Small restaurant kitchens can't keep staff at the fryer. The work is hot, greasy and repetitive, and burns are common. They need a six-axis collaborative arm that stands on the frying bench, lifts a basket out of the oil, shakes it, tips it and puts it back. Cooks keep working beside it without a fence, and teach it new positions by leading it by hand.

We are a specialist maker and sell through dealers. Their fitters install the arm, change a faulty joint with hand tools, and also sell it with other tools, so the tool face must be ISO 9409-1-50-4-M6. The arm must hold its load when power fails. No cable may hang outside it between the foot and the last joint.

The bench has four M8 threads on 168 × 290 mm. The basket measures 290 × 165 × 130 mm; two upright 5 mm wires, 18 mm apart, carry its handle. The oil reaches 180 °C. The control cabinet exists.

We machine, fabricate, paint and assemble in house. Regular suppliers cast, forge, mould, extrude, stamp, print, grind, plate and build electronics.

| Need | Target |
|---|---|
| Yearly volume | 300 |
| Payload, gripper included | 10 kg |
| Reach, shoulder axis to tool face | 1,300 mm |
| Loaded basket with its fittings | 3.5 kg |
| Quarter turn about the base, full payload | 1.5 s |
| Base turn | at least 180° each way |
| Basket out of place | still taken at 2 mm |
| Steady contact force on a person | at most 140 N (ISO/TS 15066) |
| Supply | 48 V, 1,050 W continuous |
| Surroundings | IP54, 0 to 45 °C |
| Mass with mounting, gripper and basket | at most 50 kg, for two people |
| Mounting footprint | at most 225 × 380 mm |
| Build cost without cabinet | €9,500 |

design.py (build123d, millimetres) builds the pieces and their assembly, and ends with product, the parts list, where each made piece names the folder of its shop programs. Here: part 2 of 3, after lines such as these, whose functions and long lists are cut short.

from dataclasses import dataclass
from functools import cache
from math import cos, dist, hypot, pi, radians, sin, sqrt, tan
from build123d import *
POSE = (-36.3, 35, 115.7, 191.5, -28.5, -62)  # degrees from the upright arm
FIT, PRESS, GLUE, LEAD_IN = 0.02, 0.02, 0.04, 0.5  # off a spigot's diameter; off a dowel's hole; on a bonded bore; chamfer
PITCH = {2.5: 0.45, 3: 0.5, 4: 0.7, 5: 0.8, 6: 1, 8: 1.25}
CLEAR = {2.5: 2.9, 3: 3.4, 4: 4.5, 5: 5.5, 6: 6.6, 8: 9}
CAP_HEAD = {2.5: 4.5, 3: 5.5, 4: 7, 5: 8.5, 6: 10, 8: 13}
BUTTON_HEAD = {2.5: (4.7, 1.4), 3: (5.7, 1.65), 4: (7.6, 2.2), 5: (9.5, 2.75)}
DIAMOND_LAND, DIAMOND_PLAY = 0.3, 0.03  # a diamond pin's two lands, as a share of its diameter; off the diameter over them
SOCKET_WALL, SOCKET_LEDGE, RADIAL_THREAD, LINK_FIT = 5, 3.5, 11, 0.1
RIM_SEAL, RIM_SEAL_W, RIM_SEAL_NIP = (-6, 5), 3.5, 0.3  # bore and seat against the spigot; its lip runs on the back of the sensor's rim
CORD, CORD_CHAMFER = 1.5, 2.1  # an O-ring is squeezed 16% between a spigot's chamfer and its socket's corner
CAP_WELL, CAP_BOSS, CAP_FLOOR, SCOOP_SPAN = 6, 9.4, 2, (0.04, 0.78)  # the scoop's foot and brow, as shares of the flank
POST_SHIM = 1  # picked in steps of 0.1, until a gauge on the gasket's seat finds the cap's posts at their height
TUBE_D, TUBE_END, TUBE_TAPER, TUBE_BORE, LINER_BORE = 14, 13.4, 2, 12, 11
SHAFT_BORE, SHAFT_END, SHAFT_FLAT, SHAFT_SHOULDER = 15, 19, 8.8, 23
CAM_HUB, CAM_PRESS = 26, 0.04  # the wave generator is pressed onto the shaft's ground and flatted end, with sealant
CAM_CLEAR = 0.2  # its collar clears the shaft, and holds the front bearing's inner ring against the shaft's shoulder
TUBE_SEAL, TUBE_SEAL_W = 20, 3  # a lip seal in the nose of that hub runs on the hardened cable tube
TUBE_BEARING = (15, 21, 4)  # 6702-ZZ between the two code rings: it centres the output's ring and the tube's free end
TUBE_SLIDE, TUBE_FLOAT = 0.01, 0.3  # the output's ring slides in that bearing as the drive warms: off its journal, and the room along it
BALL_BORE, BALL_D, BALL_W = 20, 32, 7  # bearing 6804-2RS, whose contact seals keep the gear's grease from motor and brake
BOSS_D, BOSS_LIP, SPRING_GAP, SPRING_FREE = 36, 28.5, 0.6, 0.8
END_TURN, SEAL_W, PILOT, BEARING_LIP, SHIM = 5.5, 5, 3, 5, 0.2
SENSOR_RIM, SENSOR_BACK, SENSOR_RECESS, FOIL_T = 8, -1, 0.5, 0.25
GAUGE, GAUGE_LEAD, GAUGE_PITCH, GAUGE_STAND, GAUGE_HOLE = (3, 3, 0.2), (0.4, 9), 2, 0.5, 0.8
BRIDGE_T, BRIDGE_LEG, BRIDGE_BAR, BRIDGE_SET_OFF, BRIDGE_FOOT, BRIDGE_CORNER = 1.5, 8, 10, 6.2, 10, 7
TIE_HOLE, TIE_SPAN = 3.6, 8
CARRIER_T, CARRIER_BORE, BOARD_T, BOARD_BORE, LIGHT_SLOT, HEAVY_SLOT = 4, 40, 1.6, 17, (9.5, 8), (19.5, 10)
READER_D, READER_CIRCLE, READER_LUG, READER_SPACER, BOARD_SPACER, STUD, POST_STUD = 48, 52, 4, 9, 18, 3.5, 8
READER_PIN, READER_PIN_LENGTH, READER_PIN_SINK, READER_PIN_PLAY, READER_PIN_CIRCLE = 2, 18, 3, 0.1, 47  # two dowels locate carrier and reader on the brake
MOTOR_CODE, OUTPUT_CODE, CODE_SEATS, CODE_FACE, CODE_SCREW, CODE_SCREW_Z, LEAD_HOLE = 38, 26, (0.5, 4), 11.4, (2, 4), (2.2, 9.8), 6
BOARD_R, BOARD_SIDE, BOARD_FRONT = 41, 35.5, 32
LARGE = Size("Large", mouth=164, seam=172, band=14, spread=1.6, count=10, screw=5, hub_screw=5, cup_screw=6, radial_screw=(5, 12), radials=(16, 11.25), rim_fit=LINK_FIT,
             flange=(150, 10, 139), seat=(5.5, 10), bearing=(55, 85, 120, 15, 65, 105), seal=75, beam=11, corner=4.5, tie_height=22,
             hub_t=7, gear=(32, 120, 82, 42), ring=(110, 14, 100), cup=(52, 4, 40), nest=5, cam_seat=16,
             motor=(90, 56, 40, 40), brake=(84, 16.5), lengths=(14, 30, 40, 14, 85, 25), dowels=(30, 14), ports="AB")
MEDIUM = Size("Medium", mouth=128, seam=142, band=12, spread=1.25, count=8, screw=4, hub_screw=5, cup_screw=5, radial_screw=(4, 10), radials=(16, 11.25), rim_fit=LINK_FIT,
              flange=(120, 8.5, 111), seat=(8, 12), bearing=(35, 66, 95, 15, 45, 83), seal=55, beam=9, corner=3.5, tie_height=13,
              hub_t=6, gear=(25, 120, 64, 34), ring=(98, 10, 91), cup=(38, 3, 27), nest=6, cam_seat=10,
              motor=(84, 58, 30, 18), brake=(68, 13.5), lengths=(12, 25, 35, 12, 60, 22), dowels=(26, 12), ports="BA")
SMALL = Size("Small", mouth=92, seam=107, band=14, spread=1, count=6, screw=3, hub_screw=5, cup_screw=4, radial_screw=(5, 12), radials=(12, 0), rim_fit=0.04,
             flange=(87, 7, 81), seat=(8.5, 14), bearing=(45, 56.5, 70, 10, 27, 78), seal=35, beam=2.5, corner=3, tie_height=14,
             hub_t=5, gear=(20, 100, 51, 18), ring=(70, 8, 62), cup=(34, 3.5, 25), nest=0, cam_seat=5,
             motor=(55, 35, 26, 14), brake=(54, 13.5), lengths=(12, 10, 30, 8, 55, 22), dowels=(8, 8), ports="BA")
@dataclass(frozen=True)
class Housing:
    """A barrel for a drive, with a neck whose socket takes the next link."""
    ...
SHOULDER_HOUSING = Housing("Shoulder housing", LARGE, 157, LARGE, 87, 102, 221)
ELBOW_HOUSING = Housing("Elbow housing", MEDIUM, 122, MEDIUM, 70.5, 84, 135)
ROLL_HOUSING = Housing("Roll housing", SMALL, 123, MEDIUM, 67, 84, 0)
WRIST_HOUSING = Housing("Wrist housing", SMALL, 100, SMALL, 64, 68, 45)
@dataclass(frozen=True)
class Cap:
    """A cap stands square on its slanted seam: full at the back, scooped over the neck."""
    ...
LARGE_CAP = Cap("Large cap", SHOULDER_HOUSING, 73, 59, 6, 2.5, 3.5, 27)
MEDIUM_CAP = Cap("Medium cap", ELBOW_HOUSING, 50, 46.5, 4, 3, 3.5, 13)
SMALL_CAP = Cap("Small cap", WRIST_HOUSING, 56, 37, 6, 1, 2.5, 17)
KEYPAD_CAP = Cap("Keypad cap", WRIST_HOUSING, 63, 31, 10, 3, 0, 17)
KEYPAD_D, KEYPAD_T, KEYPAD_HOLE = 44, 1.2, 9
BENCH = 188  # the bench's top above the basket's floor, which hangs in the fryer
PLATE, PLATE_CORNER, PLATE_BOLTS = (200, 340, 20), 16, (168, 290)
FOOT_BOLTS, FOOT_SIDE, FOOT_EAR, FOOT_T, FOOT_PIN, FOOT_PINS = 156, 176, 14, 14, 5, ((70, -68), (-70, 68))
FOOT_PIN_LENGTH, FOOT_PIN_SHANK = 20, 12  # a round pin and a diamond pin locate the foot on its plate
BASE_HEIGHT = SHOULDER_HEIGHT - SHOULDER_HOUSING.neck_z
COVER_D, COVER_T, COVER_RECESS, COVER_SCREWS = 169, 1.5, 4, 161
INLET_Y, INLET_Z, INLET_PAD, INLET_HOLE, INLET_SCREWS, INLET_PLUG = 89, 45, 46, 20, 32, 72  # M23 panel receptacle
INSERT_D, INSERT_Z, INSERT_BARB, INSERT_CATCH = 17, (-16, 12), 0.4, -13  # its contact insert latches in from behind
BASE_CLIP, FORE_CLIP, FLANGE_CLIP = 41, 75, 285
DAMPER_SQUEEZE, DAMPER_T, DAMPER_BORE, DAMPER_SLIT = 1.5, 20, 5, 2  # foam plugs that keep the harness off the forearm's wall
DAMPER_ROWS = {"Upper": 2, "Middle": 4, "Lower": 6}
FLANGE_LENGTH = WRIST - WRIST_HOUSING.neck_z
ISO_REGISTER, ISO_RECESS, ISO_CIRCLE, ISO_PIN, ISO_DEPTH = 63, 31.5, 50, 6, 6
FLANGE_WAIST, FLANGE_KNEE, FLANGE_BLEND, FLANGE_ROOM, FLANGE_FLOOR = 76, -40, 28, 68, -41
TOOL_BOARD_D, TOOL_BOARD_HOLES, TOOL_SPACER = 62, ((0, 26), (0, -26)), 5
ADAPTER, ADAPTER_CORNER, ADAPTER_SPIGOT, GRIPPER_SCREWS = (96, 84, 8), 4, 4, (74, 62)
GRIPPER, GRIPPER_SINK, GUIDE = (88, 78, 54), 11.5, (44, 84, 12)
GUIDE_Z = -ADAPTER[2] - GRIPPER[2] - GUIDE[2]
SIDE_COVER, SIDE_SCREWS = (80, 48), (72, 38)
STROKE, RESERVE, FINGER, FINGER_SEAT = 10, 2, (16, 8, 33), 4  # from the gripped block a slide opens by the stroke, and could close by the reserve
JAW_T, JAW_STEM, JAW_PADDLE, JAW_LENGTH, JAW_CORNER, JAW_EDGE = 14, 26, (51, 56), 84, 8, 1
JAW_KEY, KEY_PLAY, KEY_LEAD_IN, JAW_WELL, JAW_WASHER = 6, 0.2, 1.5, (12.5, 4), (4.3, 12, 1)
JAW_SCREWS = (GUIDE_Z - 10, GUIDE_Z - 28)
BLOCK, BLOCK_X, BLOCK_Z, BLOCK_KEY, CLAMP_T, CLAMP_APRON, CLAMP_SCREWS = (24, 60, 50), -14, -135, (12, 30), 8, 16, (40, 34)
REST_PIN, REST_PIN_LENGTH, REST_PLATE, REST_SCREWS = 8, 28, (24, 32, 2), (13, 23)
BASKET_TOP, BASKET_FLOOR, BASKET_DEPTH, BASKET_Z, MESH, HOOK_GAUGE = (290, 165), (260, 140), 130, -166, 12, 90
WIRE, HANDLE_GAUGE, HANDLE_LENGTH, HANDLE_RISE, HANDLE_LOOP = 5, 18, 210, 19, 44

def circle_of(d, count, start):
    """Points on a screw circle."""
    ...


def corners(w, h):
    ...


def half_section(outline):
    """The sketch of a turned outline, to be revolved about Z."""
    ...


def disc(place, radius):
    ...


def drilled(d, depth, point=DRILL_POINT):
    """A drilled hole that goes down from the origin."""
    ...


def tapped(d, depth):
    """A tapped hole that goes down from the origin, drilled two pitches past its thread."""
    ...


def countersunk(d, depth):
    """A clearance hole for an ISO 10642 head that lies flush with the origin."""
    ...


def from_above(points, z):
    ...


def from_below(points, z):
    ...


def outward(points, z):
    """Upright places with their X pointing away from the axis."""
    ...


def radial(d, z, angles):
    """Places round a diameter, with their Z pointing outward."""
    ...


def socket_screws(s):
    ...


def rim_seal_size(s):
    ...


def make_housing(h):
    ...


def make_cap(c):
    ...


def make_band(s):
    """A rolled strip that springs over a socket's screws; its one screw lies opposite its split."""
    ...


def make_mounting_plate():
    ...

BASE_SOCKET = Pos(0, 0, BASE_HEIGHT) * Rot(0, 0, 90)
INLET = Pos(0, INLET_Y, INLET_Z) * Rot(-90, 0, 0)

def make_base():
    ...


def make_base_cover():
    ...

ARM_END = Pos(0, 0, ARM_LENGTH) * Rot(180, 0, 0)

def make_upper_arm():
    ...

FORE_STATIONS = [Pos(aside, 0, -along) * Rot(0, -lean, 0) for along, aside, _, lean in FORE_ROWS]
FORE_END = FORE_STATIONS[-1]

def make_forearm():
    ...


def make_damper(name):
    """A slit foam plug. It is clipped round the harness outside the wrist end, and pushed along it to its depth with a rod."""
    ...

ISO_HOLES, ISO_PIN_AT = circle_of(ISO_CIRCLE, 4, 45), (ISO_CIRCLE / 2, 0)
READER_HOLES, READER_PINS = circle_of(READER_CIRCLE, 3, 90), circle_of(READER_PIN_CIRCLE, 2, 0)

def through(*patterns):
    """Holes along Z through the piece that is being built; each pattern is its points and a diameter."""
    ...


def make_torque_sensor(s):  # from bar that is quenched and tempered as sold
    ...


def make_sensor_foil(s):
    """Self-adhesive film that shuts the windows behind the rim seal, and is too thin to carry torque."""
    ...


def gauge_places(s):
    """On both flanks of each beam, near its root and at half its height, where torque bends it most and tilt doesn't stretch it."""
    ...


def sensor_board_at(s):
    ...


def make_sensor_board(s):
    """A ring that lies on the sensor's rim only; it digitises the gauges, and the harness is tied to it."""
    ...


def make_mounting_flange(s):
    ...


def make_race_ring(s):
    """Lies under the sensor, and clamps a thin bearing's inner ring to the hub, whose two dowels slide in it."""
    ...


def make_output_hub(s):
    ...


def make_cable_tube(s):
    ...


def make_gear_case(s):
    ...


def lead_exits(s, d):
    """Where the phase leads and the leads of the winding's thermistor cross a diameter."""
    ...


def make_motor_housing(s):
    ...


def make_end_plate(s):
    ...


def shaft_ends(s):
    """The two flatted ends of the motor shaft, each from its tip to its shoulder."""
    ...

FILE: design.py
def shaft_outline(s):
    (front, cam), (back, brake) = shaft_ends(s)
    journal, seat, collar = BALL_BORE + 0.01, s.motor[2] - GLUE, s.motor[2] + 3
    return [(SHAFT_BORE, front), (SHAFT_END + CAM_PRESS, front, LEAD_IN), (SHAFT_END + CAM_PRESS, cam),
            (journal, cam, 0.2), (journal, s.boss_z + 2 + BALL_W), (SHAFT_SHOULDER, s.boss_z + 2 + BALL_W), (SHAFT_SHOULDER, s.stack_z),
            (seat, s.stack_z, LEAD_IN), (seat, s.stack_end), (collar, s.stack_end), (collar, s.stack_end + 1.2), (SHAFT_SHOULDER, s.stack_end + 1.2),
            (SHAFT_SHOULDER, s.stack_end + 2), (journal, s.stack_end + 2), (journal, brake, 0.2), (SHAFT_END - FIT, brake), (SHAFT_END - FIT, back, 0.3), (SHAFT_BORE, back)]


def make_motor_shaft(s):
    with BuildPart() as shaft:
        revolve(half_section(shaft_outline(s)), Axis.Z)
        for tip, shoulder in shaft_ends(s):
            with Locations((SHAFT_FLAT + 1, 0, (tip + shoulder) / 2)):
                Box(2, SHAFT_END, abs(tip - shoulder), mode=Mode.SUBTRACT)
    return shaft.part


def make_carrier(s):
    with BuildPart() as carrier:
        with BuildSketch():
            Circle(max(s.brake[0], READER_CIRCLE + 9) / 2 + 1)
            for x, y in s.posts:
                SlotCenterPoint((x / 2, y / 2), (x, y), 11)
            Circle(CARRIER_BORE / 2, mode=Mode.SUBTRACT)
        extrude(amount=CARRIER_T)
        through((s.brake_holes, CLEAR[3]), (s.posts, 3), (READER_HOLES, 2.5), (READER_PINS, READER_PIN - PRESS))
    return carrier.part


def bridge_sizes(s):
    """From the tie bridge's first post to its second, and to its tie."""
    return dist(s.posts[3], s.posts[1]), hypot(*s.posts[3])


def bridge_at(s):
    first, second = Vector(s.posts[3]), Vector(s.posts[1])
    upright = Plane(first + Vector(0, 0, s.board_z + BOARD_T), x_dir=second - first, z_dir=(second - first).cross(Vector(0, 0, 1)))
    return Location(upright.offset(-BRIDGE_SET_OFF))


def bridge_outline(s, low=0):
    """The bridge's two legs and its bar, from that height up."""
    span, top = bridge_sizes(s)[0], s.tie_height + BRIDGE_BAR / 2
    with BuildSketch() as outline:
        with Locations((span / 2, low)):
            Rectangle(span + BRIDGE_LEG, top - low, align=(Align.CENTER, Align.MIN))
            Rectangle(span - BRIDGE_LEG, top - BRIDGE_BAR - low, align=(Align.CENTER, Align.MIN), mode=Mode.SUBTRACT)
        fillet(outline.vertices().group_by(Axis.Y)[1], 2)
        fillet(outline.vertices().group_by(Axis.Y)[-1], BRIDGE_CORNER)
    return outline.sketch.face()


def bridge_tie_holes(s):
    return [(bridge_sizes(s)[1] + side * TIE_SPAN / 2, s.tie_height) for side in (1, -1)]


def bridge_feet(s):
    return [Pos(x, 0, BRIDGE_SET_OFF) * Rot(90, 0, 0) for x in (0, bridge_sizes(s)[0])]


def make_tie_bridge(s):
    """Stands across the drive board with a foot under each of two cap posts, and holds the harness over the tube's mouth."""
    with BuildPart() as bridge:
        with BuildSketch(Plane.YZ) as angle:
            Polygon((0, 0), (s.tie_height + BRIDGE_BAR, 0), (s.tie_height + BRIDGE_BAR, BRIDGE_T), (BRIDGE_T, BRIDGE_T), (BRIDGE_T, BRIDGE_FOOT), (0, BRIDGE_FOOT), align=None)
            for corner, radius in ((0, 2 * BRIDGE_T), (BRIDGE_T, BRIDGE_T)):
                fillet(angle.vertices().sort_by_distance((corner, corner, 0))[0], radius)
        extrude(amount=s.seam, both=True)
        extrude(bridge_outline(s), BRIDGE_FOOT, mode=Mode.INTERSECT)
        through((bridge_tie_holes(s), TIE_HOLE))
        with Locations(bridge_feet(s)):
            Hole(CLEAR[3] / 2, BRIDGE_T)
    return bridge.part


def keyhole(slot, turn):
    """A board's bore, with a slot that lets the board come off over the harness's plug."""
    with BuildSketch() as hole:
        Circle(BOARD_BORE / 2)
        RectangleRounded(*slot, 1.2, rotation=turn, align=(Align.MIN, Align.CENTER))
    return hole.sketch


def make_drive_board(s):
    with BuildPart() as board:
        with BuildSketch():
            Circle(BOARD_R * s.spread)
            with Locations((BOARD_FRONT * s.spread, 0)):
                Rectangle(2 * BOARD_R * s.spread, 2 * BOARD_SIDE * s.spread, align=(Align.MAX, Align.CENTER), mode=Mode.INTERSECT)
            add(keyhole(HEAVY_SLOT if s is LARGE else LIGHT_SLOT, 0), mode=Mode.SUBTRACT)
            with Locations(s.posts):
                Circle(3.2 / 2, mode=Mode.SUBTRACT)
        extrude(amount=BOARD_T)
    return board.part


@cache
def make_reader_board():
    with BuildPart() as board:
        with BuildSketch() as outline:
            Circle(READER_D / 2)
            with Locations(READER_HOLES + READER_PINS):
                Circle(READER_LUG)
            fillet([v for v in outline.vertices() if abs(hypot(v.X, v.Y) - READER_D / 2) < 0.01 and abs(v.Y) > 1], 2)
            add(keyhole(HEAVY_SLOT, 90), mode=Mode.SUBTRACT)
        extrude(amount=BOARD_T)
        through((READER_HOLES, 2.7), (READER_PINS, READER_PIN + READER_PIN_PLAY))
    return board.part


def make_tool_board():
    with BuildPart() as board:
        with BuildSketch():
            Circle(TOOL_BOARD_D / 2)
            with Locations(TOOL_BOARD_HOLES):
                Circle(2.7 / 2, mode=Mode.SUBTRACT)
        extrude(amount=BOARD_T)
    return board.part


# ================================================================ the drives' bought pieces
def make_turned(outline, *holes):
    with BuildPart() as piece:
        revolve(half_section(outline), Axis.Z)
        through(*holes)
    return piece.part


def make_ring(bore, d, z0, z1, *holes):
    return make_turned([(bore, z0), (d, z0), (d, z1), (bore, z1)], *holes)


def make_flatted_hub(outline):
    """A hub whose bore matches an end of the motor shaft."""
    with BuildPart() as hub:
        revolve(half_section(outline), Axis.Z)
        with BuildSketch(Plane.XY.offset(outline[0][1])):
            Circle(SHAFT_END / 2)
            with Locations((SHAFT_FLAT + 1, 0)):
                Rectangle(2, SHAFT_END, mode=Mode.SUBTRACT)
        extrude(amount=outline[-1][1] - outline[0][1], mode=Mode.SUBTRACT)
    return hub.part


def make_inner_race(s):
    holes = [] if s.thin else [(s.inner_holes, CLEAR[s.hub_screw]), (s.inner_dowels, s.screw + FIT)]
    return make_ring(s.bearing[0], s.bearing[1] - 0.05, s.race_z, s.hub_z, *holes)


def make_outer_race(s):
    holes = [] if s.thin else [(s.outer_holes, CLEAR[s.screw]), (s.outer_dowels, s.screw + FIT)]
    return make_ring(s.bearing[1] + 0.05, s.bearing[2] - FIT, s.race_z, s.hub_z, *holes)


def make_race_shim(s):
    return make_ring(s.pilot + 0.5, s.seal - 1, 0, SHIM, (s.inner_holes + s.sensor_dowels, CLEAR[s.hub_screw]))


@cache
def make_tube_seal():
    """Its lip points to the gear's grease."""
    d, seat, w = TUBE_D, TUBE_SEAL + 0.2, TUBE_SEAL_W
    return make_turned([(d + 1.2, w), (seat, w), (seat, 0), (seat - 2, 0), (seat - 2, w - 1), (d + 2.4, w - 1), (d + 1.2, 0.3), (d - 0.4, 0.6)])


def make_rim_seal(s):
    """Pressed in flush with the housing's mouth, over the flange screws; its light, greased lip points outward, against oil and spray."""
    (bore, seat), tip = rim_seal_size(s), SENSOR_BACK - RIM_SEAL_NIP
    return make_turned([(seat + 0.2, 0), (seat + 0.2, RIM_SEAL_W, 0.3), (bore, RIM_SEAL_W), (bore, 1.5), (bore + 3.2, tip), (bore + 4, tip + 0.3), (bore + 1.6, 1.8), (bore + 6, 0)])


def make_seal(s):
    z0, z1, d = LEAD_IN, LEAD_IN + SEAL_W, s.seal
    return make_turned([(d + 2, z0), (d + 10.2, z0), (d + 10.2, z1), (d + 7, z1), (d + 7, z0 + 1.5), (d + 3.5, z0 + 1.5), (d + 2, z1 - 1), (d - 0.4, z1 - 1)])


def make_flexspline(s):
    d, web, mouth = s.gear[2], s.cup_z + s.cup[1], s.motor_z - 1.5
    return make_turned([(TUBE_D + 2, s.cup_z), (s.cup[0] - FIT, s.cup_z), (s.cup[0] - FIT, web - 0.6), (d, web - 0.6), (d, mouth), (d - 1.2, mouth),
                        (d - 1.2, web), (TUBE_D + 2, web)], (s.cup_holes, CLEAR[s.cup_screw]))


def make_circular_spline(s):
    d = s.gear[2]
    return make_turned([(d + 0.2, s.ring_z), (s.ring[0] - FIT, s.ring_z), (s.ring[0] - FIT, s.motor_z), (d + 4, s.motor_z), (d + 4, s.motor_z - 1.2),
                        (d + 0.2, s.motor_z - 1.2)], (s.motor_holes, CLEAR[s.screw]), (s.ring_dowels, s.screw + FIT))


def make_wave_generator(s):
    d, hub, mouth = s.gear[2] - 1.4, s.boss_z - 0.5, s.motor_z - 1.5
    dish = [(BOSS_D + 3, mouth), (BOSS_D + 3, hub)] if s.nest else []
    floor = s.nose_z + TUBE_SEAL_W
    nose = [(0, floor), (TUBE_SEAL, floor), (TUBE_SEAL, s.nose_z, 0.3), (CAM_HUB, s.nose_z, LEAD_IN), (CAM_HUB, s.cam_z)]
    bore, race = BALL_BORE + CAM_CLEAR, s.boss_z + 2
    collar = [(SHAFT_SHOULDER, hub), (SHAFT_SHOULDER, race), (bore, race, 0.3), (bore, hub - CAM_CLEAR), (0, hub - CAM_CLEAR)]
    return make_flatted_hub([*nose, (d, s.cam_z, LEAD_IN), (d, mouth), *dish, *collar])


def make_stator(s):
    d, bore = s.motor[:2]
    front, back = s.stack_z - END_TURN, s.stack_end + END_TURN
    return make_turned([(bore + 3, front, 1), (d - 4, front, 1), (d - 4, s.stack_z), (d, s.stack_z), (d, s.stack_end), (d - 4, s.stack_end), (d - 4, back, 1),
                        (bore + 3, back, 1), (bore + 3, s.stack_end), (bore, s.stack_end), (bore, s.stack_z), (bore + 3, s.stack_z)])


def make_rotor(s):
    return make_ring(s.motor[2], s.motor[1] - 1, s.stack_z, s.stack_end)


def make_brake(s):
    z, d, room = s.brake_z, s.brake[0] - FIT, s.brake[0] - 13
    with BuildPart() as brake:
        revolve(half_section([(25, z), (d, z), (d, s.carrier_z), (25, s.carrier_z), (25, z + 5.2), (room, z + 5.2), (room, z + 2.8), (25, z + 2.8)]), Axis.Z)
        through((s.brake_holes, CLEAR[3]))
        with Locations(from_above(READER_PINS, s.carrier_z)):
            add(drilled(READER_PIN + READER_PIN_PLAY, READER_PIN_SINK + 1), mode=Mode.SUBTRACT)
    return brake.part


def make_brake_disc(s):  # the disc floats on the splines of its hub, which reaches from the shaft's shoulder to the code ring; drawn as one
    z, d, top = s.brake_z, s.brake[0] - 14, s.carrier_z + CODE_SEATS[0]
    return make_flatted_hub([(0, z + 0.5), (24, z + 0.5), (24, z + 3), (d, z + 3), (d, z + 5), (24, z + 5), (24, top), (0, top)])


# Tips of the code rings' set screws: on the motor shaft's flat and a quarter turn from it, and on the cable tube
MOTOR_RING_SCREWS = radial(2 * SHAFT_FLAT, CODE_SCREW_Z[0], [0]) + radial(SHAFT_END - FIT, CODE_SCREW_Z[0], [90])
OUTPUT_RING_SCREWS = radial(TUBE_END, CODE_SCREW_Z[1], [180])


@cache
def make_motor_code_ring():
    (seat, floor), (_, d, width), room = CODE_SEATS, TUBE_BEARING, OUTPUT_CODE + 1.5
    with BuildPart() as ring:
        add(make_flatted_hub([(0, seat), (MOTOR_CODE, seat), (MOTOR_CODE, CODE_FACE), (room, CODE_FACE), (room, floor + width - 0.2), (d + FIT, floor + width - 0.2, 0.3),
                              (d + FIT, floor), (d - 1.5, floor), (d - 1.5, floor - 0.5), (0, floor - 0.5)]))
        for place in MOTOR_RING_SCREWS:
            extrude(disc(place * Pos(0, 0, -1), CODE_SCREW[0] / 2), MOTOR_CODE / 2, mode=Mode.SUBTRACT)
        extrude(disc(OUTPUT_RING_SCREWS[0], 0.7), MOTOR_CODE / 2, mode=Mode.SUBTRACT)  # the key's way to the inner ring's screw
    return ring.part


@cache
def make_output_code_ring():
    bore, journal, shoulder = TUBE_END + FIT, TUBE_BEARING[0] - TUBE_SLIDE, CODE_SEATS[1] + TUBE_BEARING[2] + TUBE_FLOAT
    with BuildPart() as ring:
        revolve(half_section([(bore, CODE_SEATS[1], 0.2), (journal, CODE_SEATS[1], 0.3), (journal, shoulder),
                              (OUTPUT_CODE, shoulder), (OUTPUT_CODE, CODE_FACE), (bore, CODE_FACE)]), Axis.Z)
        extrude(disc(OUTPUT_RING_SCREWS[0] * Pos(0, 0, -1), CODE_SCREW[0] / 2), OUTPUT_CODE / 2, mode=Mode.SUBTRACT)
    return ring.part


@cache
def make_gauge():
    """Its grid lies along X, and its two enamelled leads reach through the sensor board. Once bonded, it is coated with silicone."""
    with BuildPart() as gauge:
        Box(GAUGE[0], GAUGE[2], GAUGE[1], align=(Align.CENTER, Align.MIN, Align.CENTER))
        with Locations([(side * GAUGE_PITCH / 2, GAUGE_STAND) for side in (1, -1)]):
            Box(0.8, 0.8, 0.8)
            Cylinder(GAUGE_LEAD[0] / 2, GAUGE_LEAD[1], align=(Align.CENTER, Align.CENTER, Align.MAX))
    return gauge.part


# ================================================================ standard parts
@cache
def make_screw(kind, d, length):
    shank = [(0, -length), (d, -length, 0.12 * d)]
    if kind == "ISO4762":
        head, key = [(d, 0), (CAP_HEAD[d], 0), (CAP_HEAD[d], d, 0.1 * d), (0, d)], 0.8 * d
    elif kind == "ISO4026":
        head, key = [(d, 0), (0, 0)], 0.45 * d
    elif kind == "ISO7380":
        across, high = BUTTON_HEAD[d]
        head, key = [(d, 0), (across, 0), (across, 0.15 * high), (0.8 * across, 0.65 * high), (0.45 * across, high), (0, high)], 0.6 * d
    else:
        head, key = [(d, -0.62 * d), (2.24 * d, 0), (0, 0)], 0.6 * d
    with BuildPart() as screw:
        revolve(half_section(shank + head), Axis.Z)
        with BuildSketch(Plane.XY.offset(head[-1][1])):
            RegularPolygon(key / 2, 6, major_radius=False)
        extrude(amount=-0.4 * d, mode=Mode.SUBTRACT)
    return screw.part


@cache
def make_grommet():
    return make_turned([(4.8, -7.5, 0.3), (LEAD_HOLE + 0.2, -7.5), (LEAD_HOLE + 0.2, 0), (8, 0), (8, 0.8), (4.8, 0.8, 0.4)])


@cache
def make_o_ring(s):
    with BuildPart() as ring:
        Torus((s.spigot - CORD) / 2, CORD / 2)
    return ring.part


def make_pin(d, length):
    return make_turned([(0, 0), (d, 0, 0.5), (d, length, 0.5), (0, length)])


def make_diamond_pin(d, length, shank):
    """Its round shank is pressed in. Above that it bears on two lands, so it locates along Y and gives along X."""
    head, land = d - DIAMOND_PLAY, DIAMOND_LAND * d / 2
    edge = sqrt((head / 2) ** 2 - land ** 2)
    with BuildPart() as pin:
        revolve(half_section([(0, 0), (d, 0, LEAD_IN), (d, shank), (head, shank), (head, length, LEAD_IN), (0, length)]), Axis.Z)
        with BuildSketch(Plane.XY.offset(shank)):
            Polygon((land, d), (land, edge), (0.4 * d, 0), (land, -edge), (land, -d), (d, -d), (d, d), align=None)
            mirror(about=Plane.YZ)
        extrude(amount=length, mode=Mode.SUBTRACT)
    return pin.part


@cache
def make_spacer(d, length, stud=STUD):
    """A hexagon spacer with a stud below and a thread above."""
    with BuildPart() as spacer:
        with BuildSketch():
            RegularPolygon(CAP_HEAD[d] / 2, 6, major_radius=False)
        extrude(amount=length)
        Cylinder(d / 2, stud, align=(Align.CENTER, Align.CENTER, Align.MAX))
        with Locations((0, 0, length)):
            Hole(d / 2, min(length - 1, 8))
    return spacer.part


def make_keypad():
    with BuildPart() as pad:
        Cylinder(KEYPAD_D / 2, KEYPAD_T, align=(Align.CENTER, Align.CENTER, Align.MIN))
        with BuildSketch(Plane.XY.offset(KEYPAD_T)):
            Circle(KEYPAD_D / 2 - 2)
            Circle(10, mode=Mode.SUBTRACT)
            for turn in (45, -45):
                Rectangle(KEYPAD_D, 3, rotation=turn, mode=Mode.SUBTRACT)
            Circle(7)
        extrude(amount=1)
    return pad.part


def make_inlet():
    """The receptacle's shell, with a shoulder and a groove for its insert."""
    (back, front), bore, groove = INSERT_Z, INSERT_D + LINK_FIT, INSERT_D + LINK_FIT + 2 * INSERT_BARB
    return make_turned([(bore, back, LEAD_IN), (INLET_HOLE - 0.2, back), (INLET_HOLE - 0.2, 0), (42, 0), (42, 3, 1), (23, 3), (23, 20), (bore - 1, 20), (bore - 1, front), (bore, front),
                        (bore, INSERT_CATCH + 3), (groove, INSERT_CATCH + 3), (groove, INSERT_CATCH), (bore, INSERT_CATCH)], (circle_of(INLET_SCREWS, 4, 45), CLEAR[3]))


def make_inlet_insert():
    """Holds the contacts that are crimped onto the base's harness; its slit sleeve springs into the shell's groove."""
    (back, front), d = INSERT_Z, INSERT_D
    with BuildPart() as insert:
        revolve(half_section([(0, 0), (d - 2, 0), (d - 2, back), (d, back), (d, INSERT_CATCH), (d + 2 * INSERT_BARB, INSERT_CATCH), (d, INSERT_CATCH + 2), (d, front, LEAD_IN), (0, front)]), Axis.Z)
        for turn in (0, 90):
            Box(d + 2, 3, -back, rotation=(0, 0, turn), align=(Align.CENTER, Align.CENTER, Align.MAX), mode=Mode.SUBTRACT)
    return insert.part


def make_inlet_plug():
    """Coupling nut, square hood and cable gland."""
    with BuildPart() as plug:
        revolve(half_section([(0, 20), (23, 20), (23, 7), (28, 7, 1), (28, 22), (18, 22), (18, INLET_PLUG, 2), (0, INLET_PLUG)]), Axis.Z)
        with BuildSketch(Plane.XY.offset(22)):
            RectangleRounded(29, 29, 4)
        extrude(amount=36)
        with BuildSketch(Plane.XY.offset(60)):
            RegularPolygon(11, 6, major_radius=False)
        extrude(amount=8)
    return plug.part


def make_tool_socket():
    with BuildPart() as socket:
        revolve(half_section([(0, -7), (8, -7), (8, 10), (0, 10)]), Axis.Z)
        with BuildSketch():
            RegularPolygon(5.5, 6, major_radius=False)
        extrude(amount=3)
    return socket.part


def make_tool_plug():
    return make_turned([(0, 10), (8, 10), (8, 4), (11, 4), (11, 13), (9.5, 14), (9.5, 24), (7, 30), (0, 30)])


# ================================================================ gripper and basket
GRIPPER_SOCKET = Pos(-20, GRIPPER[1] / 2, -ADAPTER[2] - 44) * Rot(-90, 0, 0)
TOOL_TURN = -90  # of the gripper against the flange's pin


def make_adapter():
    with BuildPart() as adapter:
        with BuildSketch():
            RectangleRounded(*ADAPTER[:2], ADAPTER_CORNER)
        extrude(amount=-ADAPTER[2])
        chamfer(adapter.edges().group_by(Axis.Z)[-1], 1)
        revolve(half_section([(0, 0), (ISO_RECESS - FIT, 0), (ISO_RECESS - FIT, ADAPTER_SPIGOT, LEAD_IN), (0, ADAPTER_SPIGOT)]), Axis.Z)
        with Locations(from_below(ISO_HOLES, -ADAPTER[2])):
            add(countersunk(6, ADAPTER[2]), mode=Mode.SUBTRACT)
        with Locations(corners(*GRIPPER_SCREWS)):
            Hole(5 / 2)
        with Locations((0, ISO_CIRCLE / 2)):
            Hole((ISO_PIN - PRESS) / 2)
    return adapter.part

def make_gripper():
    with BuildPart() as gripper:
        with BuildSketch(Plane.XY.offset(-ADAPTER[2])):
            RectangleRounded(*GRIPPER[:2], 3)
        extrude(amount=-GRIPPER[2])
        with Locations((0, 0, GUIDE_Z)):
            Box(*GUIDE, align=(Align.CENTER, Align.CENTER, Align.MIN))
            Box(FINGER[0] + 0.1, BLOCK[1] + 2 * STROKE, 6, mode=Mode.SUBTRACT)
        with Locations((0, 0, GUIDE_Z + 7)):
            Box(30.1, BLOCK[1] + 2 * STROKE, 8.1, mode=Mode.SUBTRACT)
        with Locations(from_below(corners(*GRIPPER_SCREWS), -ADAPTER[2] - GRIPPER[2])):  # screwed on from below, where a driver reaches
            CounterBoreHole(CLEAR[5] / 2, CAP_HEAD[5] / 2 + 0.5, GRIPPER_SINK)
        for side in (1, -1):  # the seam and the four screw heads of each side cover
            cover = Pos(0, side * GRIPPER[1] / 2, -ADAPTER[2] - GRIPPER[2] / 2) * Rot(-90 * side, 0, 0)
            with BuildSketch(cover):
                RectangleRounded(*SIDE_COVER, 3)
                RectangleRounded(SIDE_COVER[0] - 1, SIDE_COVER[1] - 1, 2.5, mode=Mode.SUBTRACT)
            extrude(amount=-0.5, mode=Mode.SUBTRACT)
            with Locations([cover * Pos(x, y) for x, y in corners(*SIDE_SCREWS)]):
                add(make_screw("ISO7380", 2.5, 2))
        extrude(disc(GRIPPER_SOCKET, 4), 10)
    return gripper.part


def make_slide():
    """A rack inside the guide, and a finger that steps out into its jaw."""
    edge, heel = BLOCK[1] / 2, 14
    with BuildPart() as slide:
        with BuildSketch(Plane.XY.offset(GUIDE_Z + 3)):
            Polygon((15, edge), (-15, edge), (-15, heel), (0.05, heel), (0.05, 2 * RESERVE - heel), (15, 2 * RESERVE - heel), align=None)
        extrude(amount=8)
        with Locations((0, edge, GUIDE_Z + 3)):
            Box(*FINGER[:2], FINGER[2] + 3, align=(Align.CENTER, Align.MAX, Align.MAX))
        with Locations((0, edge, GUIDE_Z - 1)):
            Box(FINGER[0], FINGER_SEAT, FINGER[2] - 1, align=(Align.CENTER, Align.MIN, Align.MAX))
        with Locations([Pos(0, edge, z) * Rot(-90, 0, 0) for z in JAW_SCREWS]):
            Hole(4 / 2, FINGER[1])
    return slide.part


def jaw_screws(side):
    return [Pos(0, side * (BLOCK[1] / 2 + JAW_T - JAW_WELL[1]), z) * Rot(-90 * side, 0, 0) for z in JAW_SCREWS]


def finger_seat():
    """The channel in a jaw that keys it to its finger, open at the top; in X and Z of the gripper."""
    with BuildSketch() as outline:
        with Locations((0, GUIDE_Z - FINGER[2] - 4.5)):
            RectangleRounded(FINGER[0] + 2 * FIT, FINGER[2] + 10, 4.5, align=(Align.CENTER, Align.MIN))
    return outline.sketch.face()


def jaw_outline():
    """In X and Z of the gripper."""
    top, front = GUIDE_Z - 1, JAW_STEM / 2
    bottom, back = top - JAW_LENGTH, front - JAW_PADDLE[0]
    with BuildSketch() as outline:
        Polygon((front, top), (-front, top), (-front, bottom + JAW_PADDLE[1]), (back, bottom + JAW_PADDLE[1]), (back, bottom), (front, bottom), align=None)
        fillet([v for v in outline.vertices() if v.Y < top - 1], JAW_CORNER)
    return outline.sketch.face()


def key_outline(play=0):
    """The key on each side of the grip block, in X and Z of the gripper."""
    with BuildSketch() as outline:
        with Locations((BLOCK_X, BLOCK_Z)):
            SlotOverall(BLOCK_KEY[1] + play, BLOCK_KEY[0] + play, rotation=90)
    return outline.sketch.face()


def make_jaw(side):
    with BuildPart() as jaw:
        inner = Plane.XZ.offset(-BLOCK[1] / 2)
        extrude(inner * jaw_outline(), JAW_T, dir=(0, 1, 0))
        chamfer(jaw.edges().group_by(Axis.Y)[-1], JAW_EDGE)
        extrude(inner * key_outline(KEY_PLAY), JAW_KEY + 0.5, dir=(0, 1, 0), mode=Mode.SUBTRACT)
        chamfer(jaw.faces().sort_by(Axis.Y)[0].inner_wires()[0].edges(), KEY_LEAD_IN)
        extrude(inner * finger_seat(), FINGER_SEAT, dir=(0, 1, 0), mode=Mode.SUBTRACT)
        with Locations([place * Pos(0, 0, JAW_WELL[1]) for place in jaw_screws(1)]):
            CounterBoreHole(CLEAR[4] / 2, JAW_WELL[0] / 2, JAW_WELL[1])
        if side < 0:
            mirror(about=Plane.XZ, mode=Mode.REPLACE)
    return jaw.part


WIRE_X = BLOCK_X + BLOCK[0] / 2 - WIRE / 2 + 0.2  # the handle wires stand 0.2 proud of their grooves
CLAMP = Pos(WIRE_X + WIRE / 2, 0, BLOCK_Z) * Rot(0, 90, 0) * Rot(0, 0, 90)


def make_grip_block():
    with BuildPart() as block:
        with Locations((BLOCK_X, 0, BLOCK_Z)):
            Box(*BLOCK)
        extrude(Plane.XZ * key_outline(), BLOCK[1] / 2 + JAW_KEY, both=True)
        chamfer(block.edges().group_by(Axis.Y)[0] + block.edges().group_by(Axis.Y)[-1], KEY_LEAD_IN)
        with Locations([(WIRE_X, side * HANDLE_GAUGE / 2, BLOCK_Z) for side in (1, -1)]):
            Box(WIRE, WIRE + 0.1, BLOCK[2], mode=Mode.SUBTRACT)
        with Locations([CLAMP * Pos(x, y, -0.2) for x, y in corners(*CLAMP_SCREWS)]):
            add(tapped(5, 10), mode=Mode.SUBTRACT)
    return block.part


def make_clamp_plate():
    with BuildPart() as plate:
        with BuildSketch():
            with Locations((0, -CLAMP_APRON / 2)):  # its apron covers the basket's rim
                RectangleRounded(BLOCK[1] - 4, BLOCK[2] + CLAMP_APRON, 4)
        extrude(amount=CLAMP_T)
        with Locations(corners(*CLAMP_SCREWS)):
            Hole(CLEAR[5] / 2)
        with Locations(corners(*REST_SCREWS)):
            Hole(3 / 2)
    return plate.part


def make_rest_pin():
    with BuildPart() as pin:
        with BuildSketch():
            RectangleRounded(*REST_PLATE[:2], 2)
        extrude(amount=REST_PLATE[2])
        through((corners(*REST_SCREWS), CLEAR[3]))
        with BuildSketch():
            RegularPolygon(6.5, 6, major_radius=False)
        extrude(amount=8)
        add(make_pin(REST_PIN, REST_PIN_LENGTH))
    return pin.part


def mesh_panel(quad):
    """A panel of wire mesh between four corners."""
    a, b, c, d = map(Vector, quad)
    columns, rows = round((b - a).length / MESH), round((d - a).length / MESH)
    at = lambda i, j: (a + (b - a) * (i / columns)) * (1 - j / rows) + (d + (c - d) * (i / columns)) * (j / rows)
    gaps = [Wire.make_polygon([at(i + 0.5 + u, j + 0.5 + v) for u, v in corners(0.88, 0.88)]) for i in range(columns) for j in range(rows)]
    return Face(Wire.make_polygon([a, b, c, d]), gaps)


HANDLE = Pos(WIRE_X, 0, BLOCK_Z + BLOCK[2] / 2 + 9) * Rot(0, -HANDLE_RISE, 0)


def make_basket():
    middle = Pos(WIRE_X - WIRE + 1 - BASKET_TOP[0] / 2, 0, BASKET_Z)
    top = [(middle * Pos(x, y, 0)).position for x, y in corners(*BASKET_TOP)]
    floor = [(middle * Pos(x, y, -BASKET_DEPTH)).position for x, y in corners(*BASKET_FLOOR)]
    with BuildPart() as basket:
        for (w, h), z in ((BASKET_TOP, 0), (BASKET_FLOOR, -BASKET_DEPTH)):  # rim and floor frame
            with BuildSketch(middle * Pos(0, 0, z)):
                RectangleRounded(w + WIRE, h + WIRE, WIRE)
                Rectangle(w - WIRE, h - WIRE, mode=Mode.SUBTRACT)
            extrude(amount=WIRE / 2, both=True)
        with BuildSketch(Plane.XY.offset(BASKET_Z - 2)):  # handle wires
            with Locations((WIRE_X, HANDLE_GAUGE / 2), (WIRE_X, -HANDLE_GAUGE / 2)):
                Circle(WIRE / 2)
        extrude(amount=HANDLE.position.Z - BASKET_Z - 2)
        with BuildSketch(*[middle * Pos(-BASKET_TOP[0] / 2 - 4, side * HOOK_GAUGE / 2, 12) * Rot(90, 0, 0) for side in (1, -1)]):
            SlotOverall(28, 18, rotation=90)
            SlotOverall(20, 10, rotation=90, mode=Mode.SUBTRACT)
        extrude(amount=2, both=True)
        panels = [floor, *[(top[k - 1], top[k], floor[k], floor[k - 1]) for k in range(4)]]
        extrude([mesh_panel(quad) for quad in panels], 0.6)
    return basket.part


def make_handle_grip():
    r, y, neck = WIRE / 2 + 1.5, HANDLE_GAUGE / 2, 0.6 * HANDLE_LENGTH
    with BuildPart() as grip:
        with BuildLine(HANDLE) as path:
            FilletPolyline((0, y), (neck, y), (HANDLE_LENGTH, HANDLE_LOOP / 2 + 4), (HANDLE_LENGTH, -HANDLE_LOOP / 2 - 4), (neck, -y), (0, -y), radius=20)
        with BuildSketch(Plane(path.line @ 0, z_dir=path.line % 0)):
            Circle(r)
        sweep()
        with Locations(HANDLE):
            Box(neck, HANDLE_GAUGE, r, align=(Align.MIN, Align.CENTER, Align.CENTER))
        with BuildSketch(HANDLE * Pos(neck, 0)):  # the cross wire at the root of the loop
            SlotOverall(HANDLE_GAUGE + 2 * r + 2, 2 * r, rotation=90)
        extrude(amount=r + 0.5, both=True)
        with Locations(HANDLE.position):
            Box(2 * r + 1, HANDLE_GAUGE + 2 * r + 1, 2 * r)
    return grip.part


# ================================================================ the arm in its pose
@dataclass(frozen=True)
class Axle:
    """One of the six axes: where its housing stands, where its output stands, and the links that these belong to."""
    name: str
    housing: Housing
    cap: Cap
    frame: Location
    out: Location
    link: str
    out_link: str
    torque: tuple  # rated and peak, N m
    speed: float

    size = property(lambda j: j.housing.size)


def turned(k):
    return Rot(0, 0, POSE[k - 1])


BASE_AT = Pos(0, 0, BENCH + PLATE[2])
OUT1, BARREL1 = BASE_AT * BASE_SOCKET, BASE_AT * Pos(0, 0, BASE_HEIGHT) * turned(1)
OUT2 = BARREL1 * SHOULDER_HOUSING.socket
BARREL2 = OUT2 * turned(2)
ARM_AT = BARREL2 * SHOULDER_HOUSING.socket
BARREL3 = ARM_AT * ARM_END * ELBOW_HOUSING.socket.inverse()
OUT3 = BARREL3 * turned(3)
BARREL4 = OUT3 * ROLL_HOUSING.socket.inverse()
OUT4 = BARREL4 * turned(4)
BARREL5 = OUT4 * FORE_END * WRIST_HOUSING.socket.inverse()
OUT5 = BARREL5 * turned(5)
BARREL6 = OUT5 * WRIST_HOUSING.socket.inverse()
OUT6 = BARREL6 * turned(6)
TOOL = OUT6 * Pos(0, 0, -FLANGE_LENGTH) * Rot(0, 0, TOOL_TURN)
J1, J2, J3, J4, J5, J6 = AXLES = (
    Axle("base", SHOULDER_HOUSING, LARGE_CAP, BARREL1, OUT1, "column", "foot", (281, 459), 120),
    Axle("shoulder", SHOULDER_HOUSING, LARGE_CAP, BARREL2, OUT2, "upper arm", "column", (281, 459), 120),
    Axle("elbow", ELBOW_HOUSING, MEDIUM_CAP, BARREL3, OUT3, "upper arm", "elbow link", (135, 217), 180),
    Axle("forearm roll", ROLL_HOUSING, SMALL_CAP, BARREL4, OUT4, "elbow link", "forearm", (34, 57), 225),
    Axle("wrist bend", WRIST_HOUSING, SMALL_CAP, BARREL5, OUT5, "forearm", "wrist", (34, 57), 225),
    Axle("tool roll", WRIST_HOUSING, KEYPAD_CAP, BARREL6, OUT6, "wrist", "hand", (34, 57), 225))

# The nine seams from the base out: link, socket, size, angle of the band's screw, band
SEAMS = (("foot", OUT1, LARGE, BASE_CLIP, "Large white band"), ("column", OUT2, LARGE, SHOULDER_HOUSING.clip, "Large grey band"),
         ("upper arm", ARM_AT, LARGE, SHOULDER_HOUSING.clip, "Large white band"), ("upper arm", ARM_AT * ARM_END, MEDIUM, ELBOW_HOUSING.clip, "Medium white band"),
         ("elbow link", OUT3, MEDIUM, ROLL_HOUSING.clip, "Medium grey band"), ("forearm", OUT4, SMALL, FORE_CLIP, "Small white band"),
         ("forearm", OUT4 * FORE_END, SMALL, WRIST_HOUSING.clip, "Small white band"), ("wrist", OUT5, SMALL, WRIST_HOUSING.clip, "Small grey band"),
         ("hand", OUT6, SMALL, FLANGE_CLIP, "Small white band"))


def made(name, material, finish):
    return {"folder": name.lower().replace(" ", "_"), "material": material, "finish": finish}


def unit(name, finish, material, grams, **more):
    return {"bought": name, "finish": finish, "material": material, "grams": grams, **more}


def thread(male, d, start, end, pitch=None):
    return {"male": male, "d": d, "pitch": pitch or PITCH[d], "from": list(start), "to": list(end)}


def spacer_entry(d, length, stud=STUD):
    threads = [thread(True, d, (0, 0, 0), (0, 0, -stud)), thread(False, d, (0, 0, length), (0, 0, max(1, length - 8)))]
    return unit(f"hexagon spacer M{d:g} x {length:g}, male-female", "nickel", "brass", round(0.022 * d * d * length, 1), threads=threads)


def code_ring_entry(d, screws):
    mouths = [screw * Pos(0, 0, d / 2 - hypot(screw.position.X, screw.position.Y)) for screw in screws]
    return unit(f"magnetic code ring {d} mm on a set-screw hub to order", "dark grey plastic", "steel", round(d ** 3 / 1200),
                threads=[thread(False, CODE_SCREW[0], mouth.position, screw.position, 0.4) for mouth, screw in zip(mouths, screws)])


ALUMINIUM, CASTING, ALLOY_STEEL, SHEET = "aluminium 6061-T6", "aluminium A356", "alloy steel 42CrMo4", "aluminium 5052-H32"
SPRING_STRIP, TUBE_STEEL, JAW_PLASTIC = "stainless spring steel 301", "stainless steel 420", "PPSU"
CASE_ALLOY = {LARGE: ALUMINIUM, MEDIUM: ALUMINIUM, SMALL: "aluminium 7075-T6"}
WHITE, SILVER = "#f2f2f2 paint", "#b4b7bb paint"
# Catalogue figures: grams of roller bearing, gear set, motor and brake; N m of motor and brake; motor amps at that torque
CATALOGUE = {LARGE: (1000, 890, 1270, 520, 3.3, 5, 15), MEDIUM: (620, 500, 620, 290, 1.5, 2.2, 10.3), SMALL: (150, 150, 210, 170, 0.55, 0.7, 3.9)}


@cache
def drive_parts(s):
    """The parts list of a drive: name -> shape, what carries it (housing, output or rotor), places, entry."""
    rollers, gear, motor, brake, motor_nm, brake_nm, _ = CATALOGUE[s]
    roller_name = "crossed roller bearing {0} x {2} x {3}, ".format(*s.bearing) + ("type 4510, C0 11.3 kN" if s.thin else "rings drilled to order")
    gear_name = "strain wave gear set, size {0}, {1}:1, hubs to order".format(*s.gear)
    motor_name = f"frameless servo motor {s.motor[0]} x {s.motor[3]}, 48 V, {motor_nm} Nm, with 10k thermistor"
    brake_name = f"power-off friction brake {s.brake[0]} mm, 24 V 6 W, {brake_nm} Nm"
    here, up = [Pos()], lambda z: [Pos(0, 0, z)]
    own = lambda name, shape, on, places, material, finish: {f"{s.name} {name}": (shape, on, places, made(f"{s.name} {name}", material, finish))}
    bought = lambda name, shape, on, *entry: {f"{s.name} {name}": (shape, on, here, unit(*entry))}
    screws = lambda name, kind, d, length, on, places: {name: (make_screw(kind, d, length), on, places, {"bought": f"{kind} M{d:g}x{length}" + " 12.9" * (kind == "ISO4762")})}
    coated = lambda *screw: {name: (*part, {**entry, "finish": "zinc flake steel"}) for name, (*part, entry) in screws(*screw).items()}
    set_screws = lambda name, on, tips: screws(name, "ISO4026", *CODE_SCREW, on, [Pos(0, 0, s.carrier_z) * tip * Pos(0, 0, CODE_SCREW[1]) for tip in tips])
    dowels = lambda name, length, on, points, z: {f"{s.name} {name} dowel": (make_pin(s.screw, length), on, from_above(points, z), unit(
        f"hardened dowel pin ISO 8734 {s.screw} x {length}", "steel", "bearing steel 100Cr6", round(0.0062 * s.screw ** 2 * length, 1)))}
    diamond = lambda name, length, on, points, face, shank: {f"{s.name} {name} dowel": (make_diamond_pin(s.screw, length, shank), on, outward(points, face - shank), unit(
        f"hardened diamond locating pin {s.screw} x {length}, shank {shank:g} long, ground m6", "steel", "bearing steel 100Cr6", round(0.005 * s.screw ** 2 * length, 1)))} if points else {}
    shims = lambda name, t, points: {f"{name} post shim": (make_ring(3.1, 6, 0, t), "housing", from_above(points, s.post_z - t),
                                                           unit(f"shim washers DIN 988 3 x 6, a pack of about {t:g}", "steel", "steel", round(0.16 * t, 2)))}
    balls = up(s.boss_z + 2) + up(s.stack_end + 2)
    deck, (bore, outside, width) = s.carrier_z + CARRIER_T, TUBE_BEARING
    steady = unit(f"thin ball bearing 6702-ZZ, {bore} x {outside} x {width}", "steel", "bearing steel 100Cr6", 1.8)
    return {
        **own("torque sensor", make_torque_sensor(s), "output", here, ALLOY_STEEL, "nickel"),
        **own("sensor foil", make_sensor_foil(s), "output", up(SENSOR_BACK), "PET", "black plastic"),
        **own("sensor board", make_sensor_board(s), "output", [sensor_board_at(s)], "FR4", "green plastic"),
        **(own("race ring", make_race_ring(s), "output", here, ALLOY_STEEL, "blackened steel") if s.thin else {}),
        **own("mounting flange", make_mounting_flange(s), "housing", here, ALUMINIUM, "aluminium"),
        **own("output hub", make_output_hub(s), "output", here, ALLOY_STEEL, "blackened steel"),
        **own("cable tube", make_cable_tube(s), "output", here, TUBE_STEEL, "stainless steel"),
        **own("gear case", make_gear_case(s), "housing", here, CASE_ALLOY[s], "aluminium"),
        **own("motor housing", make_motor_housing(s), "housing", here, ALUMINIUM, "aluminium"),
        **own("end plate", make_end_plate(s), "housing", here, ALUMINIUM, "aluminium"),
        **own("motor shaft", make_motor_shaft(s), "rotor", here, ALLOY_STEEL, "steel"),
        **own("carrier", make_carrier(s), "housing", up(s.carrier_z), SHEET, "aluminium"),
        **own("tie bridge", make_tie_bridge(s), "housing", [bridge_at(s)], SHEET, "aluminium"),
        **own("drive board", make_drive_board(s), "housing", up(s.board_z), "FR4", "green plastic"),
        **bought("inner race", make_inner_race(s), "output", roller_name, "steel", "steel", round(0.35 * rollers)),
        **bought("outer race", make_outer_race(s), "housing", roller_name, "steel", "steel", round(0.65 * rollers)),
        **bought("lip seal", make_seal(s), "housing", f"rotary shaft seal {s.seal} x {s.seal + 10} x {SEAL_W}, FKM", "brown rubber", "rubber FKM", round(s.seal / 7)),
        **bought("rim seal", make_rim_seal(s), "housing", "axial lip seal {} x {} x {}, FKM".format(*rim_seal_size(s), RIM_SEAL_W), "dark grey rubber", "rubber FKM", round(s.spigot / 10)),
        **bought("cable liner", make_ring(LINER_BORE, TUBE_BORE - GLUE, s.hub_z - BEARING_LIP - 2, s.tube_end + 1), "output",
                 f"polyamide sleeve {TUBE_BORE} x {LINER_BORE}, cut to {s.tube_end - s.hub_z + BEARING_LIP + 3:g}", "white plastic", "PA6", 3),
        **bought("friction shim", make_ring(TUBE_D + 2, s.cup[0] - 1, s.cup_z - SHIM, s.cup_z, (s.cup_holes, CLEAR[s.cup_screw])), "output",
                 f"diamond-coated friction shim {s.cup[0] - 1} x {TUBE_D + 2} x {SHIM}", "nickel", "steel", round(s.cup[0] ** 2 / 1000, 1)),
        f"{s.name} race shim": (make_race_shim(s), "output", up(s.bearing_z - SHIM) + up(s.hub_z) * (not s.thin),
                                unit(f"diamond-coated friction shim {s.seal - 1} x {s.pilot + 0.5} x {SHIM}", "nickel", "steel", round((s.seal ** 2 - s.pilot ** 2) / 880, 1))),
        **bought("flexspline", make_flexspline(s), "output", gear_name, "steel", "steel", round(0.15 * gear)),
        **bought("circular spline", make_circular_spline(s), "housing", gear_name, "blackened steel", "steel", round(0.5 * gear)),
        **bought("wave generator", make_wave_generator(s), "rotor", gear_name, "steel", "steel", round(0.35 * gear)),
        **bought("stator", make_stator(s), "housing", motor_name, "copper", "steel", round(0.78 * motor)),
        **bought("rotor", make_rotor(s), "rotor", motor_name, "nickel", "steel", round(0.22 * motor)),
        **bought("brake", make_brake(s), "housing", brake_name, "zinc steel", "steel", round(0.88 * brake)),
        **bought("brake disc", make_brake_disc(s), "rotor", brake_name, "blackened steel", "steel", round(0.12 * brake)),
        **coated(f"{s.name} flange screw", "ISO4762", s.screw, s.lengths[0], "housing", from_below(s.flange_holes, s.seat[0])),
        **coated(f"{s.name} bearing screw", "ISO10642" if s.thin else "ISO4762", s.screw, s.lengths[1], "housing", from_below(s.outer_holes, RIM_SEAL_W if s.thin else s.head_z)),
        **screws(f"{s.name} sensor screw", "ISO4762", s.hub_screw, s.lengths[2], "output", from_below(s.inner_holes, s.sensor_screw_z)),
        **screws(f"{s.name} cup screw", "ISO4762", s.cup_screw, s.lengths[3], "output", from_above(s.cup_holes, s.cup_z + s.cup[1])),
        **screws(f"{s.name} motor screw", "ISO4762", s.screw, s.lengths[4], "housing", from_above(s.motor_holes, s.brake_z + 1)),
        **screws(f"{s.name} brake screw", "ISO4762", 3, s.lengths[5], "housing", from_above(s.brake_holes, deck)),
        **diamond("outer", s.dowels[0], "housing", s.outer_dowels, s.bearing_z, s.dowel_out),
        **(dowels("inner", s.dowels[0], "output", s.inner_dowels, s.race_z - s.dowel_out) if s.thin else
           diamond("inner", s.dowels[0], "output", s.inner_dowels, s.bearing_z - SHIM, s.dowel_out)),
        **diamond("ring", s.dowels[1], "housing", s.ring_dowels, s.ring_z, s.dowels[1] / 2),
        # the same in all sizes
        **screws("Sensor board screw", "ISO7380", 2.5, 5, "output", from_below(s.sensor_board_holes, s.face_z - BOARD_T)),
        **set_screws("Motor ring screw", "rotor", MOTOR_RING_SCREWS),
        **set_screws("Output ring screw", "output", OUTPUT_RING_SCREWS),
        **shims("Thin", POST_SHIM, s.posts[1::2]),
        **shims("Thick", POST_SHIM + BRIDGE_T, s.posts[::2]),
        **screws("Reader screw", "ISO7380", 2.5, 5, "housing", from_above(READER_HOLES, s.reader_z + BOARD_T)),
        "Ball bearing inner": (make_ring(BALL_BORE, 23.8, 0, BALL_W), "rotor", balls, {"bought": "BEARING 6804"}),  # 6804-2RS
        "Ball bearing outer": (make_ring(23.9, BALL_D, 0, BALL_W), "housing", balls, {"bought": "BEARING 6804"}),  # with the two contact seals
        "Tube seal": (make_tube_seal(), "rotor", up(s.nose_z), unit(f"rotary shaft seal G {TUBE_D} x {TUBE_SEAL} x {TUBE_SEAL_W}, FKM, 10 m/s", "brown rubber", "rubber FKM", 1)),
        "Tube bearing inner": (make_ring(bore, (bore + outside) / 2 - 0.05, 0, width), "output", up(s.carrier_z + CODE_SEATS[1]), steady),
        "Tube bearing outer": (make_ring((bore + outside) / 2 + 0.05, outside, 0, width), "rotor", up(s.carrier_z + CODE_SEATS[1]), steady),
        "Wave spring": (make_ring(BOSS_LIP - 1.5, BALL_D - 0.5, 0, SPRING_FREE), "housing", up(s.stack_end + 2 + BALL_W),
                        unit("wave spring washer 27 x 31.5 for bearing 6804, 50 N", "blackened steel", "spring steel", 1, flexible=True)),  # its waves stand 0.8 when free
        "Lead grommet": (make_grommet(), "housing", lead_exits(s, s.ring[0]), unit(f"push-in grommet for a {LEAD_HOLE} mm hole", "black rubber", "rubber EPDM", 0.2)),
        "Motor code ring": (make_motor_code_ring(), "rotor", up(s.carrier_z), code_ring_entry(MOTOR_CODE, MOTOR_RING_SCREWS)),
        "Output code ring": (make_output_code_ring(), "output", up(s.carrier_z), code_ring_entry(OUTPUT_CODE, OUTPUT_RING_SCREWS)),
        "Strain gauge": (make_gauge(), "output", gauge_places(s), unit("encapsulated foil strain gauge, 1.5 mm grid, 1000 ohm, with leads", "#c8782a plastic", "copper", 0.03)),
        "Reader spacer": (make_spacer(2.5, READER_SPACER), "housing", from_above(READER_HOLES, deck), spacer_entry(2.5, READER_SPACER)),
        "Board spacer": (make_spacer(3, BOARD_SPACER), "housing", from_above(s.posts, deck), spacer_entry(3, BOARD_SPACER)),
        "Reader board": (make_reader_board(), "housing", up(s.reader_z), made("Reader board", "FR4", "green plastic")),
        "Reader dowel": (make_pin(READER_PIN, READER_PIN_LENGTH), "housing", from_above(READER_PINS, s.carrier_z - READER_PIN_SINK), {"bought": f"ISO2338 {READER_PIN}x{READER_PIN_LENGTH}"}),
    }


def in_drives(piece):
    """Every copy of a piece of the drives, from the base out."""
    return [(j.frame if on == "housing" else j.out) * place * shape
            for j in AXLES if piece in drive_parts(j.size) for shape, on, places, _ in [drive_parts(j.size)[piece]] for place in places]


def cap_at(j):
    return j.frame * Pos(0, 0, j.housing.seam_z - j.cap.housing.seam_z)


def posts_at(*axles):
    return [j.frame * place for j in axles for place in from_above(j.size.posts, j.size.post_z)]


def bands(name):
    return [at * Pos(0, 0, s.band_z) * Rot(0, 0, clip) * make_band(s) for _, at, s, clip, band in SEAMS if band == name]


def o_rings(size):
    return [at * Pos(0, 0, s.face_z + 0.4 * CORD) * make_o_ring(s) for _, at, s, _, _ in SEAMS if s is size]


def placed_damper(name):
    return OUT4 * FORE_STATIONS[DAMPER_ROWS[name]] * Pos(0, 0, -DAMPER_T / 2) * make_damper(name)


def cap_screw_seats(lift=0):
    return [cap_at(j) * at for j in AXLES for at in from_above(j.size.posts, j.cap.seat_z + CAP_FLOOR + lift)]


def radial_screws(size):
    return [at * place * make_screw("ISO10642", *s.radial_screw) for _, at, s, _, _ in SEAMS if s is size for place in socket_screws(s)]


if __name__ == "__main__":
    shoulder_housing, wrist_housing, small_cap = make_housing(SHOULDER_HOUSING), make_housing(WRIST_HOUSING), make_cap(SMALL_CAP)
    tool_deck, (round_pin, diamond_pin) = FLANGE_FLOOR + TOOL_SPACER, outward(FOOT_PINS, -FOOT_PIN_SHANK)
    assembly = Compound(children=[
        Pos(0, 0, BENCH) * make_mounting_plate(),  # Mounting plate-1
        *[BASE_AT * at * make_screw("ISO4762", 8, 25) for at in from_above(corners(*PLATE_BOLTS), -9)],  # Bench bolt
        BASE_AT * round_pin * make_pin(FOOT_PIN, FOOT_PIN_LENGTH),  # Foot pin-1
        BASE_AT * diamond_pin * make_diamond_pin(FOOT_PIN, FOOT_PIN_LENGTH, FOOT_PIN_SHANK),  # Foot diamond pin-1
        BASE_AT * make_base(),  # Base-1
        *[BASE_AT * at * make_screw("ISO4762", 8, 25) for at in from_above(corners(FOOT_BOLTS, FOOT_BOLTS), FOOT_T - 6)],  # Foot bolt
        BASE_AT * Pos(0, 0, COVER_RECESS - COVER_T) * make_base_cover(),  # Base cover-1
        *[BASE_AT * at * make_screw("ISO7380", 3, 6) for at in from_below(circle_of(COVER_SCREWS, 4, 45), COVER_RECESS - COVER_T)],  # Cover screw
        BASE_AT * INLET * make_inlet(),  # Base socket-1
        *[BASE_AT * INLET * at * make_screw("ISO7380", 3, 8) for at in from_above(circle_of(INLET_SCREWS, 4, 45), 3)],  # Socket screw
        BASE_AT * INLET * make_inlet_insert(),  # Socket insert-1
        BASE_AT * INLET * make_inlet_plug(),  # Base plug-1
        *[j.frame * shoulder_housing for j in (J1, J2)],  # Shoulder housing
        ARM_AT * make_upper_arm(),  # Upper arm-1
        BARREL3 * make_housing(ELBOW_HOUSING),  # Elbow housing-1
        BARREL4 * make_housing(ROLL_HOUSING),  # Roll housing-1
        OUT4 * make_forearm(),  # Forearm-1
        placed_damper("Upper"),  # Upper damper-1
        placed_damper("Middle"),  # Middle damper-1
        placed_damper("Lower"),  # Lower damper-1
        *[j.frame * wrist_housing for j in (J5, J6)],  # Wrist housing
        *in_drives("Large torque sensor"),  # Large torque sensor
        *in_drives("Large sensor foil"),  # Large sensor foil
        *in_drives("Large sensor board"),  # Large sensor board
        *in_drives("Large mounting flange"),  # Large mounting flange
        *in_drives("Large output hub"),  # Large output hub
        *in_drives("Large cable tube"),  # Large cable tube
        *in_drives("Large gear case"),  # Large gear case
        *in_drives("Large motor housing"),  # Large motor housing
        *in_drives("Large end plate"),  # Large end plate
        *in_drives("Large motor shaft"),  # Large motor shaft
        *in_drives("Large carrier"),  # Large carrier
        *in_drives("Large tie bridge"),  # Large tie bridge
        *in_drives("Large drive board"),  # Large drive board
        *in_drives("Large inner race"),  # Large inner race
        *in_drives("Large outer race"),  # Large outer race
        *in_drives("Large lip seal"),  # Large lip seal
        *in_drives("Large rim seal"),  # Large rim seal
        *in_drives("Large cable liner"),  # Large cable liner
        *in_drives("Large friction shim"),  # Large friction shim
        *in_drives("Large race shim"),  # Large race shim
        *in_drives("Large flexspline"),  # Large flexspline
        *in_drives("Large circular spline"),  # Large circular spline
        *in_drives("Large wave generator"),  # Large wave generator
        *in_drives("Large stator"),  # Large stator
        *in_drives("Large rotor"),  # Large rotor
        *in_drives("Large brake"),  # Large brake
        *in_drives("Large brake disc"),  # Large brake disc
        *in_drives("Large flange screw"),  # Large flange screw
        *in_drives("Large bearing screw"),  # Large bearing screw
        *in_drives("Large sensor screw"),  # Large sensor screw
        *in_drives("Large cup screw"),  # Large cup screw

        *in_drives("Large motor screw"),  # Large motor screw
        *in_drives("Large brake screw"),  # Large brake screw
        *in_drives("Large outer dowel"),  # Large outer dowel
        *in_drives("Large inner dowel"),  # Large inner dowel
        *in_drives("Large ring dowel"),  # Large ring dowel
        *in_drives("Medium torque sensor"),  # Medium torque sensor
        *in_drives("Medium sensor foil"),  # Medium sensor foil
        *in_drives("Medium sensor board"),  # Medium sensor board
        *in_drives("Medium mounting flange"),  # Medium mounting flange
        *in_drives("Medium output hub"),  # Medium output hub
        *in_drives("Medium cable tube"),  # Medium cable tube
        *in_drives("Medium gear case"),  # Medium gear case
        *in_drives("Medium motor housing"),  # Medium motor housing
        *in_drives("Medium end plate"),  # Medium end plate
        *in_drives("Medium motor shaft"),  # Medium motor shaft
        *in_drives("Medium carrier"),  # Medium carrier
        *in_drives("Medium tie bridge"),  # Medium tie bridge
        *in_drives("Medium drive board"),  # Medium drive board
        *in_drives("Medium inner race"),  # Medium inner race
        *in_drives("Medium outer race"),  # Medium outer race
        *in_drives("Medium lip seal"),  # Medium lip seal
        *in_drives("Medium rim seal"),  # Medium rim seal
        *in_drives("Medium cable liner"),  # Medium cable liner
        *in_drives("Medium friction shim"),  # Medium friction shim
        *in_drives("Medium race shim"),  # Medium race shim
        *in_drives("Medium flexspline"),  # Medium flexspline
        *in_drives("Medium circular spline"),  # Medium circular spline
        *in_drives("Medium wave generator"),  # Medium wave generator
        *in_drives("Medium stator"),  # Medium stator
        *in_drives("Medium rotor"),  # Medium rotor
        *in_drives("Medium brake"),  # Medium brake
        *in_drives("Medium brake disc"),  # Medium brake disc
        *in_drives("Medium flange screw"),  # Medium flange screw
        *in_drives("Medium bearing screw"),  # Medium bearing screw
        *in_drives("Medium sensor screw"),  # Medium sensor screw
        *in_drives("Medium cup screw"),  # Medium cup screw
        *in_drives("Medium motor screw"),  # Medium motor screw
        *in_drives("Medium brake screw"),  # Medium brake screw
        *in_drives("Medium outer dowel"),  # Medium outer dowel
        *in_drives("Medium inner dowel"),  # Medium inner dowel
        *in_drives("Medium ring dowel"),  # Medium ring dowel
        *in_drives("Small torque sensor"),  # Small torque sensor
